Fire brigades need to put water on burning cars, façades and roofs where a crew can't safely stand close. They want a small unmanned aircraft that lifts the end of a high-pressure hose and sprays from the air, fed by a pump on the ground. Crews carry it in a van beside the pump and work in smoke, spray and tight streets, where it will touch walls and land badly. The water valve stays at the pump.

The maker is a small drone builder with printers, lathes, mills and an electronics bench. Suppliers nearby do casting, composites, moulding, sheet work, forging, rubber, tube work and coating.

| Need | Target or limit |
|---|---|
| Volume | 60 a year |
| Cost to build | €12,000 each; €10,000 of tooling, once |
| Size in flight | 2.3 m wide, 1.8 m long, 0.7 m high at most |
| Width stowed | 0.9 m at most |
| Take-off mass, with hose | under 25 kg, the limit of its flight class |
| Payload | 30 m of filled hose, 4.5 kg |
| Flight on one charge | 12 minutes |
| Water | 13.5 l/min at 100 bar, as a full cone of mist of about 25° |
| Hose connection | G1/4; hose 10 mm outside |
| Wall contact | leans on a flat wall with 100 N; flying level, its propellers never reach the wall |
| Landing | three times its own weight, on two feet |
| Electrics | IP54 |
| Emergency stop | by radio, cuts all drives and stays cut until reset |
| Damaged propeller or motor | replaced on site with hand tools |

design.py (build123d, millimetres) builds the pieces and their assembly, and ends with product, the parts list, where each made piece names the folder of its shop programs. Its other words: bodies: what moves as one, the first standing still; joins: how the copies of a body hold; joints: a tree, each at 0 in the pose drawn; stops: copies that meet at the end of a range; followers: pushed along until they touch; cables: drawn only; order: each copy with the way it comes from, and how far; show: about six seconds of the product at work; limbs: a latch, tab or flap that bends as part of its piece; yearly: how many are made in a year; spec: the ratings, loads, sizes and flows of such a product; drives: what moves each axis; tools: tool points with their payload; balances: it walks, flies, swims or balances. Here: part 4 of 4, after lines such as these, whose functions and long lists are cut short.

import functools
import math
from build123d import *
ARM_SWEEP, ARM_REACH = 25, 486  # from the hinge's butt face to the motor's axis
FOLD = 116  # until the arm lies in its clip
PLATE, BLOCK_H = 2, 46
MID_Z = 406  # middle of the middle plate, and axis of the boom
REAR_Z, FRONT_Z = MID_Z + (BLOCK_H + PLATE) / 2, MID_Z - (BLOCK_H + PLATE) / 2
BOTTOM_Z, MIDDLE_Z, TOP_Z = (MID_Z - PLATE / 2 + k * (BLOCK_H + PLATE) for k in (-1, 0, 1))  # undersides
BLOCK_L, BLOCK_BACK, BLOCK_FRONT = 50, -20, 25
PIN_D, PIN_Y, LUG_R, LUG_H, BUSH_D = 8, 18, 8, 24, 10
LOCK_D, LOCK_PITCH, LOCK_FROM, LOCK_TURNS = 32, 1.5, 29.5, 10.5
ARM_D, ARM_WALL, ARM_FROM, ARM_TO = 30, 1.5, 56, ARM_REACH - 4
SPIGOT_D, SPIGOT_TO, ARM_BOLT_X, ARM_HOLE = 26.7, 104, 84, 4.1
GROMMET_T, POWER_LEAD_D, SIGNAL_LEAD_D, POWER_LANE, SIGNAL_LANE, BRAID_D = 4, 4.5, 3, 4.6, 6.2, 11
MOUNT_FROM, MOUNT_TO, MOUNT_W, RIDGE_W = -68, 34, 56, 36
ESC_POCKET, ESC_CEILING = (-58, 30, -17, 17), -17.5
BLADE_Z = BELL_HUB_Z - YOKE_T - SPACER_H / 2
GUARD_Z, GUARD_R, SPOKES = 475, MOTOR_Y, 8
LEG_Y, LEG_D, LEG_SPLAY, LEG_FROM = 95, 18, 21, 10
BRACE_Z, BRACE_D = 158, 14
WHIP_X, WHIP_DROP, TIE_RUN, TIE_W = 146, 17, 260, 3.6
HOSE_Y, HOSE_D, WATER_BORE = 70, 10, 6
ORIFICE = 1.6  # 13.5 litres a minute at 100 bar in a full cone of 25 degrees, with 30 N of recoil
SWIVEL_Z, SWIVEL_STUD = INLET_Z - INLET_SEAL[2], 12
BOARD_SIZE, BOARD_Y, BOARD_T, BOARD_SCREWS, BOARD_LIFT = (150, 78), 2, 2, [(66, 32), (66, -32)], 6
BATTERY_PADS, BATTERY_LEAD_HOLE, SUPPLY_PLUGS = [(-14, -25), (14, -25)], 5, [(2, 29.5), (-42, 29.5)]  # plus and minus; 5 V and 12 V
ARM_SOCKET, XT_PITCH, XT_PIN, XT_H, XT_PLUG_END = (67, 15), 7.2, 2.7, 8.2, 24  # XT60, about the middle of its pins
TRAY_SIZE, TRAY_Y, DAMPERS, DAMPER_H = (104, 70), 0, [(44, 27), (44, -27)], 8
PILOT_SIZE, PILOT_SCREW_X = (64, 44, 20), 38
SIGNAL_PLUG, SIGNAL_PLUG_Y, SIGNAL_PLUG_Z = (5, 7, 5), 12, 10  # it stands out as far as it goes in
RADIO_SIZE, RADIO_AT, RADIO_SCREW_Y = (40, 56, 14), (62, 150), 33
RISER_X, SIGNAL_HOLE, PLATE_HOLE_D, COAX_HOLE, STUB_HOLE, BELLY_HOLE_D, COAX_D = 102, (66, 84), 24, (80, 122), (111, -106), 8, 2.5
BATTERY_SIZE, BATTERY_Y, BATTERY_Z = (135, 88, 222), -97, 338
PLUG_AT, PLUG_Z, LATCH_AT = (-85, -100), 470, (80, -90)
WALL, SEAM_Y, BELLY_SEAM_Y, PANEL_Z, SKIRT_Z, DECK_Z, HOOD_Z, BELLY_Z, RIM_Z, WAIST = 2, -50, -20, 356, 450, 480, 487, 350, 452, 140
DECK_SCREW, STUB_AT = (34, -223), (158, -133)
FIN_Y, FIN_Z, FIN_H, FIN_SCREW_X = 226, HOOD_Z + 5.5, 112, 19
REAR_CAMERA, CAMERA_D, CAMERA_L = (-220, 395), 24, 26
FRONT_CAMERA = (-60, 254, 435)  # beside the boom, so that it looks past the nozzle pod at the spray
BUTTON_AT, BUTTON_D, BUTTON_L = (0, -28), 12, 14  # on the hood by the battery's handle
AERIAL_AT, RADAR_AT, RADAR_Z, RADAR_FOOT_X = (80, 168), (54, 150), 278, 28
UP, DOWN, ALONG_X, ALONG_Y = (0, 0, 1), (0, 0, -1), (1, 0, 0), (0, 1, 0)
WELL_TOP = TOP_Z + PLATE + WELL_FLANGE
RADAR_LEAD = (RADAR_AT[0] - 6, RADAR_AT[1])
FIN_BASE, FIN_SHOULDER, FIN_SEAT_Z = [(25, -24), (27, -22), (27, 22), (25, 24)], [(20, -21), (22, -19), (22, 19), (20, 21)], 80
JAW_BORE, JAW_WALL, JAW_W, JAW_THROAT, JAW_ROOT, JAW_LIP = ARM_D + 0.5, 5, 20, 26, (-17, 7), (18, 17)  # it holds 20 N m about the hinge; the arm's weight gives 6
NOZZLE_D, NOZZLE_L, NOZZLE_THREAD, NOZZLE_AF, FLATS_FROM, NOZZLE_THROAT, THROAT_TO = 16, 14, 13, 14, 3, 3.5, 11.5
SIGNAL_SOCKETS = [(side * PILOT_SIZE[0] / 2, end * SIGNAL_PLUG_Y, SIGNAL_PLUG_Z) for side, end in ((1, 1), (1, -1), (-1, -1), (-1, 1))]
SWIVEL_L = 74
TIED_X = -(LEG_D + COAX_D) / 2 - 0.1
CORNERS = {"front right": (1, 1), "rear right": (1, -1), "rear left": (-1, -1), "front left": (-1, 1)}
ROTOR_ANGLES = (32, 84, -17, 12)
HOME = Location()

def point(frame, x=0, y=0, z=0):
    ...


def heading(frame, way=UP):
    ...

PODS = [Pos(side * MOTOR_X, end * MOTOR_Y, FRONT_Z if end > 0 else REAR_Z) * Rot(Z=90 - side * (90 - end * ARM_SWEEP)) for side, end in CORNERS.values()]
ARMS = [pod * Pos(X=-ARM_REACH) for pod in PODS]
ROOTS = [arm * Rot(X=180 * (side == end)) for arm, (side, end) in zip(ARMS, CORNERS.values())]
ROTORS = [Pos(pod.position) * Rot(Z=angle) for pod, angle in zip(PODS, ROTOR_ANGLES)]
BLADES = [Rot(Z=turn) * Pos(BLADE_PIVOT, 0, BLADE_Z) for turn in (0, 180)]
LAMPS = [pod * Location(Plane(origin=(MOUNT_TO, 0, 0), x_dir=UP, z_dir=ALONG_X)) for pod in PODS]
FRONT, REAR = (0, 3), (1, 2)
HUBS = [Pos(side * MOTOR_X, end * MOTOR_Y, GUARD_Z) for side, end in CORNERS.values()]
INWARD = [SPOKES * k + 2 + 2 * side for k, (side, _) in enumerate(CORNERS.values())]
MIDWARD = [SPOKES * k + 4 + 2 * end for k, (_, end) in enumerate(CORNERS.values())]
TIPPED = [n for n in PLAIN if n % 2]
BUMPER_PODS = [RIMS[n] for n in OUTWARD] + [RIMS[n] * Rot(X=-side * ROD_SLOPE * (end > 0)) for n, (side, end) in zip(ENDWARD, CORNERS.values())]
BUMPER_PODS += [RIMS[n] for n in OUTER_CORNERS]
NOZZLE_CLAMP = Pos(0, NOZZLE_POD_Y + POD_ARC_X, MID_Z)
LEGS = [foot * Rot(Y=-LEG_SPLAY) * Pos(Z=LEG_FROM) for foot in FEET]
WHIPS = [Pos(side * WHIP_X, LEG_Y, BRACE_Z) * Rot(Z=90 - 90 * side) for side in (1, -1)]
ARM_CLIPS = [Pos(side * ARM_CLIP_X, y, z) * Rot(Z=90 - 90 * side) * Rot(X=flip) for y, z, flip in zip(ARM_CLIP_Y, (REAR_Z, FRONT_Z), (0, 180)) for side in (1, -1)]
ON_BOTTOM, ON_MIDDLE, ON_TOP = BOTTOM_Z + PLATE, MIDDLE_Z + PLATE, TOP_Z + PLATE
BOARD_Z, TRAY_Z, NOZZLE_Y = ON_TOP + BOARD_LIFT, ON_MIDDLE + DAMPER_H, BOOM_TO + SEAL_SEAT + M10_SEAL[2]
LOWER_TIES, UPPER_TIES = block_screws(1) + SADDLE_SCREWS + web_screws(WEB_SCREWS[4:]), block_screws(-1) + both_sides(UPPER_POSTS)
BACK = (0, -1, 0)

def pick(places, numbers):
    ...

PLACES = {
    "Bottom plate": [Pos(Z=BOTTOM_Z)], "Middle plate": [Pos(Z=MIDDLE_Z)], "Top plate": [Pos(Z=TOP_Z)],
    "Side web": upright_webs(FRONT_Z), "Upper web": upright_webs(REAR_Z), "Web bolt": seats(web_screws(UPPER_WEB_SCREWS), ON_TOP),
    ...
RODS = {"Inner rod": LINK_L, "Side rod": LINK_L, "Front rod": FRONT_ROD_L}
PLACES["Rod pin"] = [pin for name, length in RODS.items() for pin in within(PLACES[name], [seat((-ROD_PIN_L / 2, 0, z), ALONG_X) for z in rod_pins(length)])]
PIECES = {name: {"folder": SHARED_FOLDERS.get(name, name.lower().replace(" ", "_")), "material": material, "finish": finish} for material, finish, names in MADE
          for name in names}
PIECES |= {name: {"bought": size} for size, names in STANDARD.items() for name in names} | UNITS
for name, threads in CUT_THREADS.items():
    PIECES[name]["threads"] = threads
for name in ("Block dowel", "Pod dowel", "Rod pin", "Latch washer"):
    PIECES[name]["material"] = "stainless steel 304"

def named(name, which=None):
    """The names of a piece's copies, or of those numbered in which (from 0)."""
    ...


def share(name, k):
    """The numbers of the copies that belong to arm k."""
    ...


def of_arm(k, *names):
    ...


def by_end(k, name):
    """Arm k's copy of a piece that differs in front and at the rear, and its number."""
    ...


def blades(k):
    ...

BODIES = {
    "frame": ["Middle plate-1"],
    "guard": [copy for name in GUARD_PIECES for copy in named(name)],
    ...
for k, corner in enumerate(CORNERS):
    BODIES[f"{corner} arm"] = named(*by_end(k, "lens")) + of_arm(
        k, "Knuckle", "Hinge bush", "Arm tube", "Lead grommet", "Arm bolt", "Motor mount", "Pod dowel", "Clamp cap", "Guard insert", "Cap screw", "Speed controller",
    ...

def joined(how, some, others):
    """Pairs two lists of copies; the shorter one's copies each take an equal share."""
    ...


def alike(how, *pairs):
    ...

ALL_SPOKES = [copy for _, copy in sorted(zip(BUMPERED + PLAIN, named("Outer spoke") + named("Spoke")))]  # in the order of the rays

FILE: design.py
JOINS = [
    *alike("press", ("Leg clinch nut", "Bottom plate"), ("Belly clinch nut", "Bottom plate"), ("Board standoff", "Top plate"), ("Radio clinch nut", "Middle plate"),
           ("Tray clinch nut", "Tray"), ("Well clinch nut", "Top plate"), ("Latch insert", "Battery well"), ("Fin insert", "Fin"), ("Radar insert", "Radar bracket"),
           ("Nozzle clamp insert", "Nozzle clamp"), ("Hinge pin", "Root block"), ("Hinge bush", "Knuckle"), ("Upper bearing", "Motor base"),
           ("Lower bearing", "Motor base"), ("Motor shaft", "Bell"), ("Skid cap", "Skid"), ("Lead grommet", "Arm tube"), ("Arm plug", "Arm socket"),
           ("Signal plug", "Flight controller"), ("Coax grommet", "Top plate"), ("Block dowel", "Root block"), ("Pod dowel", "Motor mount"), ("Swirl insert", "Nozzle")),
    *joined("press", named("Rod pin"), [copy for name in RODS for copy in named(name)]),
    *alike("snap", ("Pin clip", "Hinge pin")),
    *alike("crimp", ("Lance union", "Lance")),
    *joined("press", named("Belly grommet"), ["Front belly-1", "Bottom plate-1"]),
    *joined("press", named("Plate grommet"), ["Middle plate-1", "Top plate-1"]),
    *alike("solder", ("Arm socket", "Power board")),
    *joined("press", named("Shell insert"), ["Rear belly-1"] * 6 + ["Front belly-1"] * 2),
    *alike("glue", ("Arm tube", "Knuckle"), ("Stator", "Motor base"), ("Magnet ring", "Bell"), ("Speed controller", "Motor mount"), ("Compass", "Fin"),
           ("Battery pad", "Battery well"), ("Battery socket", "Battery well"), ("Hood gasket", "Top plate"), ("Phase plug", "Stator"), ("Nozzle holder", "Boom"),
           ("Front sleeve", "Front hub"), ("Rear sleeve", "Rear hub"), ("Nozzle sleeve", "Nozzle pod bottom")),
    *joined("glue", named("Guard washer"), named("Hub cap") + named("Nozzle pod top")),
    *joined("glue", named("Camera"), ["Rear belly-1", "Front belly-1"]),
    *joined("glue", named("Lamp board"), [named(*by_end(k, "lens"))[0] for k in range(4)]),
    *joined("glue", named("Spoke tip"), pick(ALL_SPOKES, TIPPED)),
    *joined("glue", named("Bumper"), named("Pod bottom") + named("Nozzle pod bottom")),
    *alike("clamp", ("Clamp cap", "Arm tube"), ("Boom clamp", "Boom"), ("Nozzle clamp", "Boom"), ("Leg socket", "Leg")),
    *joined("clamp", named("Hub cap"), ALL_SPOKES),
    *joined("clamp", named("Brace clamp", FRONT + REAR), named("Brace")),
    *joined("tie", named("Cable tie"), named("Leg", FRONT)),
    *joined("clamp", named("Whip bracket"), ["Brace-1"]),
    *joined("clamp", named("Cord clip"), ALL_SPOKES * 2),
    *joined("clamp", named("Pod top"), named("Outer spoke")),
    *joined("clamp", named("Corner top"), pick(ALL_SPOKES, INWARD)),
    *joined("clamp", named("Joiner top"), pick(ALL_SPOKES, MIDWARD[:2] + MIDWARD[:1:-1])),
    *joined("clamp", named("Corner top"), named("Inner rod")),
    *joined("clamp", named("Pod top", range(4)), named("Side rod")),
    *joined("clamp", named("Pod top", (4, 7)) + named("Nozzle pod top") * 2, named("Front rod") * 2),
    # Each cord is threaded through its eyes, drawn taut and knotted at one of them; the knot is left out
    *joined("tie", named("Inner cord") + named("Middle cord"), named("Cord clip")[::SPOKES]),
]

# To fold: take the guard off, run the collars back, turn the blades clear, then swing the front arms aft and the rear arms forward over them.
GUARD_LIFT, GUARD_SCREW_PITCH, BLADE_STOW = 170, 0.8, 24
BLADE_FOLD = 108  # either way, until the root meets the spacer; spinning swings a blade straight
GUARD_SCREWS = {f"{corner} guard screw": named(*by_end(k, "guard screw"))[0] for k, corner in enumerate(CORNERS)} | {"nozzle pod screw": "Nozzle pod screw-1"}
CLIP_OF, JAWS = dict(zip(CORNERS, (2, 0, 1, 3))), {"jaw": 1, "near jaw": -1}
UNSCREWED = {name: 360 * 16 for name in GUARD_SCREWS}
STOWED = {f"{corner} rotor": (90 - side * (90 - end * (ARM_SWEEP - BLADE_STOW)) - angle + 90) % 180 - 90 for (corner, (side, end)),
          angle in zip(CORNERS.items(), ROTOR_ANGLES)}
JOINTS = [
    # Five screws hold the guard and the latch holds the battery; once these are undone, a hand lifts each off.
    {"name": "guard", "type": "slide", "on": "frame", "moves": "guard", "at": point(NOZZLE_CLAMP), "axis": UP, "range": [0, GUARD_LIFT], "comes_out": True,
     "after": UNSCREWED, "holds_by": "hand"},
    {"name": "nozzle pod screw", "type": "screw", "on": "frame", "moves": "nozzle pod screw", "at": point(NOZZLE_CLAMP), "axis": UP, "pitch": GUARD_SCREW_PITCH,
     "range": [0, UNSCREWED["nozzle pod screw"]], "comes_out": True},
    {"name": "latch", "type": "hinge", "on": "frame", "moves": "latch", "at": (*LATCH_AT, WELL_TOP), "axis": UP, "range": [0, 90],
     "holds_by": ["Latch ring-1", "Latch-1"]},
    {"name": "battery", "type": "slide", "on": "frame", "moves": "battery", "at": (0, BATTERY_Y, BATTERY_Z), "axis": UP, "range": [0, 150], "comes_out": True,
     "after": {"latch": 90, "plug": 16},
     "holds_by": "hand"},
    {"name": "plug", "type": "slide", "on": "frame", "moves": "plug", "at": (*PLUG_AT, PLUG_Z), "axis": UP, "range": [0, 16], "comes_out": True,
     "holds_by": ["Battery plug-1", "Battery socket-1"]},
    {"name": "hose swivel", "type": "hinge", "on": "frame", "moves": "hose tail", "at": (0, HOSE_Y, SWIVEL_Z), "axis": UP},
]
for k, corner in enumerate(CORNERS):
    ahead = {f"{name} {joint}": value for name in ("front right", "front left") for joint,
             value in (("lock", 360 * LOCK_TURNS), ("fold", FOLD))} if k in REAR else {}
    JOINTS += [
        {"name": f"{corner} fold", "type": "hinge", "on": "frame", "moves": f"{corner} arm", "at": point(ROOTS[k], 0, PIN_Y), "axis": heading(ROOTS[k]),
         "range": [0, FOLD],
         "after": UNSCREWED | {"guard": GUARD_LIFT, f"{corner} lock": 360 * LOCK_TURNS} | STOWED | ahead, "holds_by": of_arm(k, "Collar", "Root block")},
        {"name": f"{corner} lock", "type": "screw", "on": f"{corner} arm", "moves": f"{corner} collar", "at": point(ROOTS[k]), "axis": heading(ROOTS[k], ALONG_X),
         "pitch": LOCK_PITCH,
         "range": [0, 360 * LOCK_TURNS], "holds_by": of_arm(k, "Collar ring", "Arm tube")},
        {"name": f"{corner} rotor", "type": "hinge", "on": f"{corner} arm", "moves": f"{corner} rotor", "at": point(PODS[k], 0, 0, BLADE_Z), "axis": UP},
        {"name": f"{corner} guard screw", "type": "screw", "on": f"{corner} arm", "moves": f"{corner} guard screw", "at": point(HUBS[k]), "axis": UP,
         "pitch": GUARD_SCREW_PITCH,
         "range": [0, UNSCREWED[f"{corner} guard screw"]], "comes_out": True},
    ]
    JOINTS += [{"name": f"{corner} blade {n + 1}", "type": "hinge", "on": f"{corner} rotor", "moves": f"{corner} blade {n + 1}", "at": point(ROTORS[k] * BLADES[n]),
                "axis": UP,
                "range": [-BLADE_FOLD, BLADE_FOLD], "holds_by": list(pair)} for n, pair in enumerate(zip(of_arm(k, "Upper blade washer"), named(*blades(k))))]


def put(name, which=None, way=UP, travel=40):
    """Steps that bring copies in along their own axis way, one step for each direction."""
    steps = {}
    for n in range(len(PLACES[name])) if which is None else which:
        steps.setdefault(heading(PLACES[name][n], way), []).append(f"{name}-{n + 1}")
    return [{"put": names, "from": direction, "travel": travel} for direction, names in steps.items()]


def bring(name, way, travel, which=None):
    return [{"put": named(name, which), "from": way, "travel": travel}]


def start(name, which=None):
    return [{"put": named(name, which)}]


def group(name, steps, way, travel):
    return [{"group": name, "steps": steps}, {"put": [f"@{name}"], "from": way, "travel": travel}]


def block_steps(k):
    return group(f"block {k + 1}", start("Root block", [k]) + put("Block dowel", share("Block dowel", k), UP if k in FRONT else DOWN), UP, 70)


def arm_steps(k):
    """An arm is built and wired on the bench; its plugs are fed through the block, and one pin holds it."""
    def arm(name, way=UP, travel=40):
        return put(name, share(name, k), way, travel)

    def bearing(level, way):
        return [{"put": of_arm(k, f"{level} bearing", f"{level} race"), "from": way, "travel": 40}]

    outward = heading(ARMS[k], ALONG_X)
    rotor = start("Bell", [k]) + arm("Motor shaft") + arm("Magnet ring")
    motor = start("Motor base", [k]) + bearing("Lower", DOWN) + arm("Stator", DOWN) + arm("Phase plug") + arm("Bearing spacer") + bearing("Upper", UP)
    motor += group(f"bell {k + 1}", rotor, DOWN, 50) + arm("Retainer") + arm("Retainer screw")
    lamp = start(*by_end(k, "lens")) + arm("Lamp board", DOWN)
    pod = start("Motor mount", [k]) + arm("Pod dowel") + arm("Speed controller", DOWN) + arm("Controller lid", DOWN) + arm("Lid screw")
    pod += group(f"motor {k + 1}", motor, DOWN, 40) + arm("Motor screw")
    pod += bring("Arm tube", UP, 40, [k]) + arm("Lead grommet", DOWN, 60) + arm("Clamp cap") + arm("Cap screw") + arm("Guard insert")
    pod += group(f"lamp {k + 1}", lamp, heading(LAMPS[k]), 30) + arm("Lamp screw")
    whole_arm = start("Knuckle", [k]) + arm("Hinge bush", DOWN) + group(f"collar {k + 1}", start("Collar", [k]) + arm("Collar ring", travel=10), outward, 110)
    whole_arm += group(f"pod {k + 1}", pod, outward, 60) + arm("Arm bolt")
    return group(f"arm {k + 1}", whole_arm, outward, 40) + arm("Hinge pin", travel=60) + arm("Pin clip", (-1, 0, 0), 15)


def propeller_steps(k):
    def arm(name, way=UP):
        return put(name, share(name, k), way)

    steps = start("Upper yoke", [k]) + arm("Blade bolt") + arm("Propeller spacer", DOWN) + arm("Blade sleeve", DOWN) + arm("Upper blade washer", DOWN)
    steps += put(*blades(k), DOWN) + arm("Lower blade washer", DOWN) + arm("Lower yoke", DOWN) + arm("Blade nut")
    return group(f"propeller {k + 1}", steps, DOWN, 30) + arm("Propeller screw")


def brace_steps(n):
    """Brace n with its two legs: the right leg first, the brace up along it, the left leg through the other clamp."""
    right, left = (0, 3) if n == 0 else (1, 2)
    brace = start("Brace", [n])
    if n == 0:
        for side in (0, 1):
            whip = start("Whip bracket", [side]) + put("Whip antenna", [side], (-1, 0, 0)) + put("Antenna nut", [4 + side])
            brace += group(f"whip {side + 1}", whip, heading(WHIPS[side], ALONG_X), 40) + put("Whip screw", [side])
    brace += put("Brace clamp", (right, left), ALONG_X)
    return put("Leg", [right], DOWN, 60) + group(f"brace {n + 1}", brace, heading(LEGS[right], DOWN), 170) + put("Leg", [left], DOWN, 360)


def guard_steps():
    steps = start("Front hub") + bring("Rear hub", DOWN, 40) + bring("Spoke", UP, 30) + bring("Outer spoke", UP, 30) + put("Hub cap") + put("Hub screw")
    steps += put("Cord clip", range(32), travel=215) + put("Cord clip", range(32, 64), travel=120) + put("Cord clip screw", travel=12) + put("Spoke tip",
        way=ALONG_X, travel=25)
    for name in ("Pod", "Joiner", "Corner"):
        steps += put(f"{name} bottom", way=DOWN)
    steps += bring("Inner rod", UP, 30) + bring("Side rod", UP, 30) + put("Nozzle pod bottom", way=DOWN)
    steps += [step for n, k in enumerate(FRONT) for step in bring("Front rod", heading(BUMPER_PODS[4 + k]), 30, [n])]
    steps += put("Rod pin", travel=20) + [{"put": named(f"{ring} cord"), "in_place": "threaded"} for ring in ("Inner", "Middle", "Edge")]
    for name in ("Pod", "Nozzle pod", "Joiner", "Corner"):
        steps += put(f"{name} top")
    steps += put("Front sleeve", travel=80) + put("Rear sleeve") + put("Nozzle sleeve") + put("Guard washer")
    return group("guard", steps + put("Pod screw") + put("Bumper", way=ALONG_X), UP, GUARD_LIFT)


ORDER = [
    *start("Bottom plate"), *put("Leg clinch nut"), *put("Belly clinch nut"), *put("Belly grommet", range(3, 6)),
    *group("elbow", [*start("Elbow"), *put("Union seal"), *put("Lance union")], UP, 40), *bring("Boom saddle", UP, 20), *bring("Side web", UP, 20),
    *block_steps(0), *block_steps(3), *put("Bottom screw"),
    *group("middle deck", [
        *start("Middle plate"), *put("Radio clinch nut"), *put("Standoff", range(4), DOWN), *put("Standoff", (4, 5)), *block_steps(1), *block_steps(2),
        *put("Middle screw", range(len(LOWER_TIES), len(PLACES["Middle screw"]))),
        *put("Arm clip", range(2)), *put("Arm clip screw", range(4)), *put("Damper"), *put("Damper nut", range(4)), *put("Plate grommet", range(4))], UP, 70),
    *put("Middle screw", range(len(LOWER_TIES))),
    *group("tray", [*start("Tray"), *put("Tray clinch nut")], UP, 60), *put("Damper nut", range(4, 8)),
    *put("Flight controller"), *put("Radio"), *put("Heading receiver"), *put("Unit screw"), *bring("Upper web", UP, 20),
    *group("top deck", [*start("Top plate"), *put("Well clinch nut"), *put("Board standoff", way=DOWN), *put("Plate grommet", range(4, 8)), *put("Coax grommet")], UP, 30),
    *put("Top screw"), *put("Web bolt", travel=70),
    *group("board", [*start("Power board"), *put("Arm socket")], UP, 30), *put("Board screw"), *put("Hood gasket"),
    *group("rear belly", [*start("Rear belly"), *put("Shell insert", range(6)), *put("Camera", [0])], DOWN, 130),
    *group("front belly", [
        *start("Front belly"), *put("Shell insert", (6, 7)), *put("Camera", [1]), *put("Belly grommet", range(3)),
        *put("Video antenna", way=DOWN), *put("Antenna nut", (2, 3)),
        *group("radar", [*start("Radar bracket"), *put("Radar insert"), *put("Radar", way=DOWN), *put("Radar screw", (0, 1))], DOWN, 20),
        *put("Radar screw", (2, 3))], DOWN, 130),
    *put("Belly screw"), *put("Arm clip", (2, 3), ALONG_X, 50), *put("Arm clip screw", range(4, 8), travel=60),
    *group("boom", [*start("Nozzle holder"), *put("Lance", way=DOWN, travel=20), *put("Boom", way=DOWN, travel=700)], ALONG_Y, 200),
    *bring("Boom clamp", UP, 30), *put("Boom bolt"),
    *group("nozzle clamp", [*start("Nozzle clamp"), *put("Nozzle clamp insert")], ALONG_Y, 70),
    *put("Nozzle clamp screw"), *put("Nozzle seal"), *group("nozzle", [*start("Nozzle"), *put("Swirl insert", way=DOWN)], ALONG_Y, 40), *put("Inlet seal", way=DOWN),
    {"put": ["Swivel body-1", "Swivel stem-1"], "from": DOWN, "travel": 30},
    *put("Leg socket", way=DOWN), *put("Socket screw"), *brace_steps(0), *brace_steps(1),
    *[{"put": [f"Tee-{k + 1}"], "from": heading(LEGS[k], DOWN), "travel": 40} for k in range(4)],
    *put("Skid", travel=380), *put("Skid cap", travel=50), *put("Leg bolt"), *put("Gear bolt"), *put("Gear nut", travel=10),
    *put("Pinch screw", travel=15), *put("Brace screw", travel=15), {"put": named("Cable tie"), "in_place": "tied"},
    *group("well", [*start("Battery well"), *put("Battery pad", travel=140), *put("Battery socket"), *put("Latch insert")], UP, 140),
    *[step for k in range(4) for step in arm_steps(k)],
    *put("Arm plug", way=ALONG_X, travel=12),
    *[{"put": named("Signal plug", [k]), "path": [(math.copysign(8, SIGNAL_SOCKETS[k][0]), 0, 0), (0, 85, 0), (0, 0, 80)]} for k in REAR + FRONT],
    *group("hood", [*start("Hood"), *put("Fin gasket"), *group("fin", [*start("Fin"), *put("Compass", way=DOWN, travel=100), *put("Fin insert")], UP, 20),
                    *put("Fin screw"), *put("Arming button"), *put("Button nut")], UP, 120),
    *group("deck", [*start("Deck"), *put("Stub antenna"), *put("Antenna nut", (0, 1), travel=30)], UP, 110), *put("Shell screw"), *put("Well screw"),
    *[step for k in range(4) for step in propeller_steps(k)],
    *guard_steps(), *put("Front guard screw", travel=90), *put("Rear guard screw"), *put("Nozzle pod screw"),
    *put("Battery", travel=160), {"put": ["Latch-1"], "turn": {"at": (*LATCH_AT, WELL_TOP), "axis": UP, "angle": 90}, "from": UP, "travel": 40},
    *put("Latch pivot"), *put("Latch ring"), *put("Latch washer"), *put("Latch screw"), *put("Battery plug"),
]


def lead(d, finish, *points):
    """A cable through (body, place) or (body, place, direction); left open, the direction follows the neighbours."""
    through = []
    for n, (body, place, *way) in enumerate(points):
        before, after = (Vector(points[m][1]) for m in (max(n - 1, 0), min(n + 1, len(points) - 1)))
        through.append([body, place, way[0] if way else tuple((after - before).normalized())])
    return {"d": d, "finish": finish, "through": through}


def on(body, *points, frame=HOME):
    """Points (x, y, z) or (x, y, z, direction) of a cable, given in a frame."""
    return [(body, point(frame, *p[:3]), *(heading(frame, way) for way in p[3:])) for p in points]


def mirrored(side, *points):
    return on("frame", *[(side * p[0], *p[1:3], *((side * way[0], *way[1:]) for way in p[3:])) for p in points])


RED, DARK, GREY, LEFT = "red rubber", "black rubber", "grey rubber", (-1, 0, 0)
PAD_Z, UNIT_Z, PILOT_Z, UNIT_BACK = BOARD_Z + BOARD_T, ON_MIDDLE + 8, TRAY_Z + PLATE + SIGNAL_PLUG_Z, RADIO_AT[1] - RADIO_SIZE[1] / 2
PILOT_X, PILOT_FRONT = PILOT_SIZE[0] / 2 + SIGNAL_PLUG[0], TRAY_Y + PILOT_SIZE[1] / 2
# The leads slide through the hinge in a braided sleeve as it folds, and draw 46 mm from these bows in the body.
POWER_BOWS = {
    1: [(86, 17, 368, LEFT), (70, 17, 367, LEFT), (52, 36, 367, ALONG_Y), (68, 60, 369, (1, 0.6, 0)), (97, 100, 375, (0.15, 1, 0.2)), (100, 134, FRONT_Z, ALONG_Y)],
    -1: [(88, -13, 414, LEFT), (80, -13, 414, LEFT), (62, -31, 414, BACK), (80, -49, 414, ALONG_X), (108, -72, 416, (0.1, -1, 0.2)), (100, -134, REAR_Z, BACK)],
}
SIGNAL_BOWS = {
    1: [(PILOT_X, SIGNAL_PLUG_Y, PILOT_Z, ALONG_X), (60, 22, 423, (1, 0.3, 0)), (94, 44, 420, ALONG_Y), (81, 65, 423, (-1, 1, 0)), (69, 81, MID_Z, DOWN),
        (84, 98, 392, (1, 1, 0)), (97, 134, 391, ALONG_Y)],
    -1: [(PILOT_X, -SIGNAL_PLUG_Y, PILOT_Z, ALONG_X), (60, 14, 434, (0.3, 1, 0)), (76, 32, 436, ALONG_X), (92, 14, 432, BACK), (94, -30, 423, BACK), (99, -80, 428, BACK),
         (98, -134, 438, BACK)],
}


def arm_cables(k):
    corner, (side, end) = list(CORNERS.items())[k]
    arm, y, plug_z = f"{corner} arm", BOARD_Y + end * ARM_SOCKET[1], PAD_Z + XT_H / 2

    def through_hinge(y, z):
        return (on("frame", (-BLOCK_L - 3, y, z, ALONG_X), (-12, y, z, ALONG_X), frame=ARMS[k])
                + on(arm, (14, y, z, ALONG_X), (ARM_FROM + 14, y, z, ALONG_X), frame=ARMS[k]))

    def along_arm(y, z, x, lane):
        """In the sleeve at y, z, through the grommet's hole at lane, and down on the controller at x."""
        return (through_hinge(y, z) + on(arm, (SPIGOT_TO, *lane, ALONG_X), (SPIGOT_TO + GROMMET_T, *lane, ALONG_X), frame=ARMS[k])
                + on(arm, (x - 18, *lane, ALONG_X), (x, lane[0], ESC_CEILING, DOWN), frame=PODS[k]))

    cables = [lead(BRAID_D, DARK, *through_hinge(0, 0))]
    for pole, colour in ((-side, DARK), (side, RED)):
        shift, bow = pole * XT_PITCH / 2, POWER_BOWS[end]
        drop = [(ARM_SOCKET[0] + XT_PLUG_END, y + shift, plug_z, ALONG_X), *((RISER_X + 4, y + shift, z, DOWN) for z in (plug_z - 15, bow[0][2] + 18))]
        inside = [(*(Vector(p[:3]) + Vector(p[3]).cross(Vector(UP)).normalized() * shift), p[3]) for p in bow]
        lane = -pole * side * POWER_LANE, 0
        cables.append(lead(POWER_LEAD_D, colour, *mirrored(side, *drop, *inside), *along_arm(lane[0] / 2, -1.2, 6, lane)))
    cables.append(lead(SIGNAL_LEAD_D, GREY, *mirrored(side, *SIGNAL_BOWS[end]), *along_arm(0, 2.1, 11, (0, SIGNAL_LANE))))
    cables.append(lead(2, GREY, *on(arm, (18, -5, ESC_CEILING, UP), (MOUNT_TO + 0.4, 0, 0, ALONG_X), frame=PODS[k])))
    return cables


# Rails
#   44.4 V, 74 A in hover and 212 A in a burst at full thrust: battery (fused), anti-spark plug, two 8 AWG silicone leads, power board.
#   44.4 V, 19 A in hover and 53 A peak to each arm: XT60 plug, two 12 AWG leads to its 80 A controller, the three-pole plug to the stator, a 5 V lead to the lamp.
#   5 V, 2 A, fused, from the power board: flight controller, and through it heading receiver, compass, radar and the controllers' signal leads.
#   12 V, 1 A, fused, from the power board: radio, and through it both cameras. Grey cables and the thin black ones have several cores, or a core and a screen.
#   5 V standby, limited to 0.5 A, from the pack ahead of its output switch: two signal pins of the anti-spark plug and a lead of their own to the radio.
#   It feeds the receiver and the stop contact's latching relay, so that a stop holds, and can be reset, while the other rails are dead.
#   Stop loop, 5 V from the pack's enable pins in the anti-spark plug, through the arming button and the radio's stop contact: if either opens, the pack's
#   output switch takes the 44.4 V off all four drives. The button is set with the rotors at rest, and the pilot stops them from afar by the radio.
#   The motors have no encoders and no brakes. The arms have no fuses of their own, since one that blew would drop the aircraft.
CABLES = [cable for k in range(4) for cable in arm_cables(k)]
BATTERY_RUNS = [
    [(-82, -72, 426, ALONG_Y), (-79, -49, 434, (0.2, 1, 0.35)), (-53, -24, 442, ALONG_X), (-34, -23, 442, ALONG_X)],
    [(-90, -84, 425, (-0.15, 1, 0)), (-87, -46, 434, (0.2, 1, 0.3)), (-57, -16, 442, ALONG_X), (-8, -19, 441.5, (1, -0.2, 0))],
]
for (x, y), colour, across, run in zip(BATTERY_PADS, (RED, DARK), (7, -7), BATTERY_RUNS):
    plug_x, plug_y = PLUG_AT[0], PLUG_AT[1] + across
    CABLES += [
        lead(6.5, DARK, *on("plug", (plug_x, plug_y, PLUG_Z + 42, (-0.45, 0, 1))),
             *on("battery", (plug_x + 12, plug_y, BATTERY_Z + BATTERY_SIZE[2] + 35, ALONG_X), (plug_x + 25, plug_y, BATTERY_Z + BATTERY_SIZE[2] + 5, (-0.2, 0, -1)))),
        lead(6.5, colour, *on("frame", (plug_x, plug_y, TOP_Z - 6, DOWN), *run, (x, BOARD_Y + y, BOARD_Z, UP))),
    ]
BUTTON_END = HOOD_Z - BUTTON_L + 2.5
(FIVE_X, SUPPLY_Y), (TWELVE_X, _) = ((x, BOARD_Y + y + 9) for x, y in SUPPLY_PLUGS)
CABLES += [
    lead(4, GREY, *on("frame", (FIVE_X - 2.5, SUPPLY_Y, PAD_Z + 3, ALONG_Y), (0, 58, PAD_Z + 3, ALONG_Y), (2, 76, 448, DOWN), (4, 58, PILOT_Z, BACK),
                      (4, PILOT_FRONT, PILOT_Z, BACK))),
    *[lead(2, colour, *on("frame", (TWELVE_X - dx, SUPPLY_Y, PAD_Z + 3, ALONG_Y), (-46 - dx, 66, PAD_Z, (0, 1, -0.4)), (-72 - dx, 104, 424),
                          (-73 - dx, UNIT_BACK, UNIT_Z - 3, ALONG_Y)))
      for colour, dx in ((RED, 0), (DARK, 2.5))],
    *[lead(4, GREY, *mirrored(side, (25, PILOT_FRONT, PILOT_Z, ALONG_Y), (42, 80, 424), (48, UNIT_BACK, UNIT_Z, ALONG_Y))) for side in (1, -1)],
    lead(3, GREY, *on("frame", (-6, PILOT_FRONT, PILOT_Z, ALONG_Y), (-6, 130, 450), (0, FIN_Y, HOOD_Z - 2, UP), (0, FIN_Y, FIN_Z + FIN_SEAT_Z, UP))),
    lead(COAX_D, GREY, *on("frame", (*RADAR_LEAD, RADAR_Z, UP), (*RADAR_LEAD, ON_BOTTOM + 2, UP), (52, 110, 384), (61, 84, MID_Z, UP), (42, 60, 434),
                           (14, PILOT_FRONT, PILOT_Z + 4, BACK))),
    lead(2.5, GREY, *on("frame", (BUTTON_AT[0] - BUTTON_D / 2, BUTTON_AT[1], BUTTON_END, LEFT), (-34, -38, 474, LEFT), (-86, -31, 473, (-1, 0.4, 0)),
                        (2 - RISER_X, -19, TOP_Z, DOWN), (-98, -40, 438, BACK), (-97, -80, 434, BACK), (*PLUG_AT, TOP_Z - 6, UP))),
    lead(2.5, GREY, *on("frame", (BUTTON_AT[0], BUTTON_AT[1] + BUTTON_D / 2, BUTTON_END, ALONG_Y), (-20, 20, 480, (-0.4, 1, 0)), (-36, 66, 472, (-0.3, 1, -0.5)),
                        (-53, UNIT_BACK, UNIT_Z + 3, ALONG_Y))),
    lead(2.5, GREY, *on("frame", (PLUG_AT[0] - 3.5, PLUG_AT[1], TOP_Z - 6, DOWN), (-103, -85, 436, (-0.6, 1, 0)), (-112, -50, 436, ALONG_Y), (-112, 56, 436, ALONG_Y),
                        (-78, UNIT_BACK, UNIT_Z + 3, ALONG_Y))),  # the radio's standby supply
    lead(2.5, DARK, *on("frame", (FRONT_CAMERA[0], FRONT_CAMERA[1] - CAMERA_L, FRONT_CAMERA[2], BACK), (-50, UNIT_BACK + RADIO_SIZE[1], UNIT_Z, BACK))),
    lead(2.5, DARK, *on("frame", (0, REAR_CAMERA[0] + CAMERA_L, REAR_CAMERA[1], ALONG_Y), (-40, -165, 396, LEFT), (-77, -135, 397, ALONG_Y),
                        (-77, -60, 396, ALONG_Y), (-64, 56, 392, ALONG_Y),
                        (-64, 78, MID_Z, UP), (-66, 98, 428, ALONG_Y), (-70, UNIT_BACK, UNIT_Z + 3, ALONG_Y))),
    lead(HOSE_D, DARK, *on("hose tail", (0, HOSE_Y, SWIVEL_Z - SWIVEL_L, DOWN)),
         *on("frame", (2, HOSE_Y, 70, DOWN), (22, -10, HOSE_D / 2, (0.2, -1, 0)), (95, -420, HOSE_D / 2, (0.17, -1, 0)))),
]
for side in (1, -1):
    across = [] if side > 0 else [(40, 100, 436, LEFT), (-30, 96, 436, LEFT)]
    CABLES += [
        lead(COAX_D, DARK, *on("frame", (76 if side > 0 else 56, UNIT_BACK, UNIT_Z, BACK), *across),
             *mirrored(side, (112, 56, 441, BACK), (112, -90, 440, BACK), (*STUB_HOLE, TOP_Z - 2, UP), (*STUB_HOLE, ON_TOP + 2, UP),
                       (STUB_AT[0] - 3, STUB_AT[1], DECK_Z - 9, ALONG_X))),
        lead(COAX_D, DARK, *on("frame", (-61 + 4 * side, UNIT_BACK, UNIT_Z, BACK), (-67 + 4 * side, 89, MID_Z, DOWN),
                               *([(0, 104, 386, ALONG_X)] if side > 0 else [])),
             *mirrored(side, (*COAX_HOLE, ON_BOTTOM + 2, DOWN), (*COAX_HOLE, BELLY_Z - 4, DOWN)),
             *on("frame", *[(TIED_X, 0, TIE_RUN + run, DOWN) for run in (8, -8)], frame=LEGS[FRONT[side < 0]]),
             *mirrored(side, (156, 110, 190), (162, 114, 156, DOWN), (WHIP_X + 4.5, LEG_Y + 1, BRACE_Z - WHIP_DROP, (-0.9, -1, 0)))),
        lead(COAX_D, DARK, *on("frame", (-61 + 1.5 * side, UNIT_BACK, UNIT_Z + 3, BACK), (-66 + side, 87 - 2 * side, MID_Z, DOWN),
                               *([(-36, 104, 374, ALONG_X), (40, 106, 374, (1, 0.3, 0))] if side > 0 else [])),
             *mirrored(side, (AERIAL_AT[0] - 8, AERIAL_AT[1] - 16, 376), (*AERIAL_AT, BELLY_Z + 8, DOWN))),
    ]


def spin(turns):
    return {f"{corner} rotor": 360 * turns * (-1) ** k for k, corner in enumerate(CORNERS)}


product = {
    "name": "Hose-fed firefighting quadcopter",
    "yearly": 60,
    "pieces": PIECES,
    "bodies": BODIES,
    "joins": JOINS,
    "joints": JOINTS,
    "stops": [{"joint": f"{corner} fold", "at": 0, "between": of_arm(k, "Knuckle", "Root block")} for k, corner in enumerate(CORNERS)],
    "limbs": [{"name": f"{corner} {jaw}", "of": f"Arm clip-{n + 1}", "box": [(-21, -JAW_W, min(way * JAW_ROOT[1], way * 23)), (20, JAW_W, max(way * JAW_ROOT[1], way * 23))],
               "at": point(ARM_CLIPS[n], JAW_ROOT[0], 0, way * JAW_ROOT[1]), "axis": heading(ARM_CLIPS[n], (0, -way, 0)), "range": [0, 7]}
              for corner, n in CLIP_OF.items() for jaw, way in JAWS.items()],
    "followers": [{"joint": f"{corner} {jaw}", "between": [f"Arm clip-{n + 1}", *of_arm(k, "Arm tube")], "toward": -1}
                  for k, (corner, n) in enumerate(CLIP_OF.items()) for jaw in JAWS],
    # Direct drive at 0.08 N m an ampere. A propeller takes 2.2 N m in hover and 4.2 N m at 4440 rpm, where it lifts 114 N.
    # Below that speed the controller allows 5 N m: 63 A in the phases, and no more than 53 A from the supply.
    "drives": [{"joint": f"{corner} rotor", "by": of_arm(k, "Stator", "Magnet ring"), "rated": 2.5, "peak": 5, "speed": 4440 * 6} for k,
               corner in enumerate(CORNERS)],
    "tools": [{"on": "Swivel stem-1", "at": (0, HOSE_Y, SWIVEL_Z - SWIVEL_L), "payload_kg": 4.5}],  # 30 m of filled hose
    "balances": True,
    "cables": CABLES,
    "order": ORDER,
    "show": [{"light": True, "seconds": 0.5}, {"move": spin(2), "seconds": 1.5}, {"move": spin(14) | {"hose swivel": 90}, "seconds": 4, "steady": True}],
    "spec": {
        "grams": 19600,
        "size": [2040, 1600, 604], "volts": 44.4, "watts": 3290, "run_hours": 0.2,
        # Of the electrics: the units are sealed or potted, the boards varnished and their plugs greased. The shells only shed spray, and drain below.
        "ip": 54,
        "mates": [["Elbow-1", "G1/4"]],
        "loads": [{"in": "Lance-1", "bar": 100}, {"in": "Elbow-1", "bar": 100}, *[{"on": copy, "newtons": 115, "way": UP} for copy in named("Motor base")]],
        # The valve is on the ground pump.
        "flows": [{"of": "water", "bar": 100, "in": (0, HOSE_Y, SWIVEL_Z - SWIVEL_L + 2), "out": (0, NOZZLE_Y + NOZZLE_L - 1, MID_Z), "bore": ORIFICE}],
    },
}
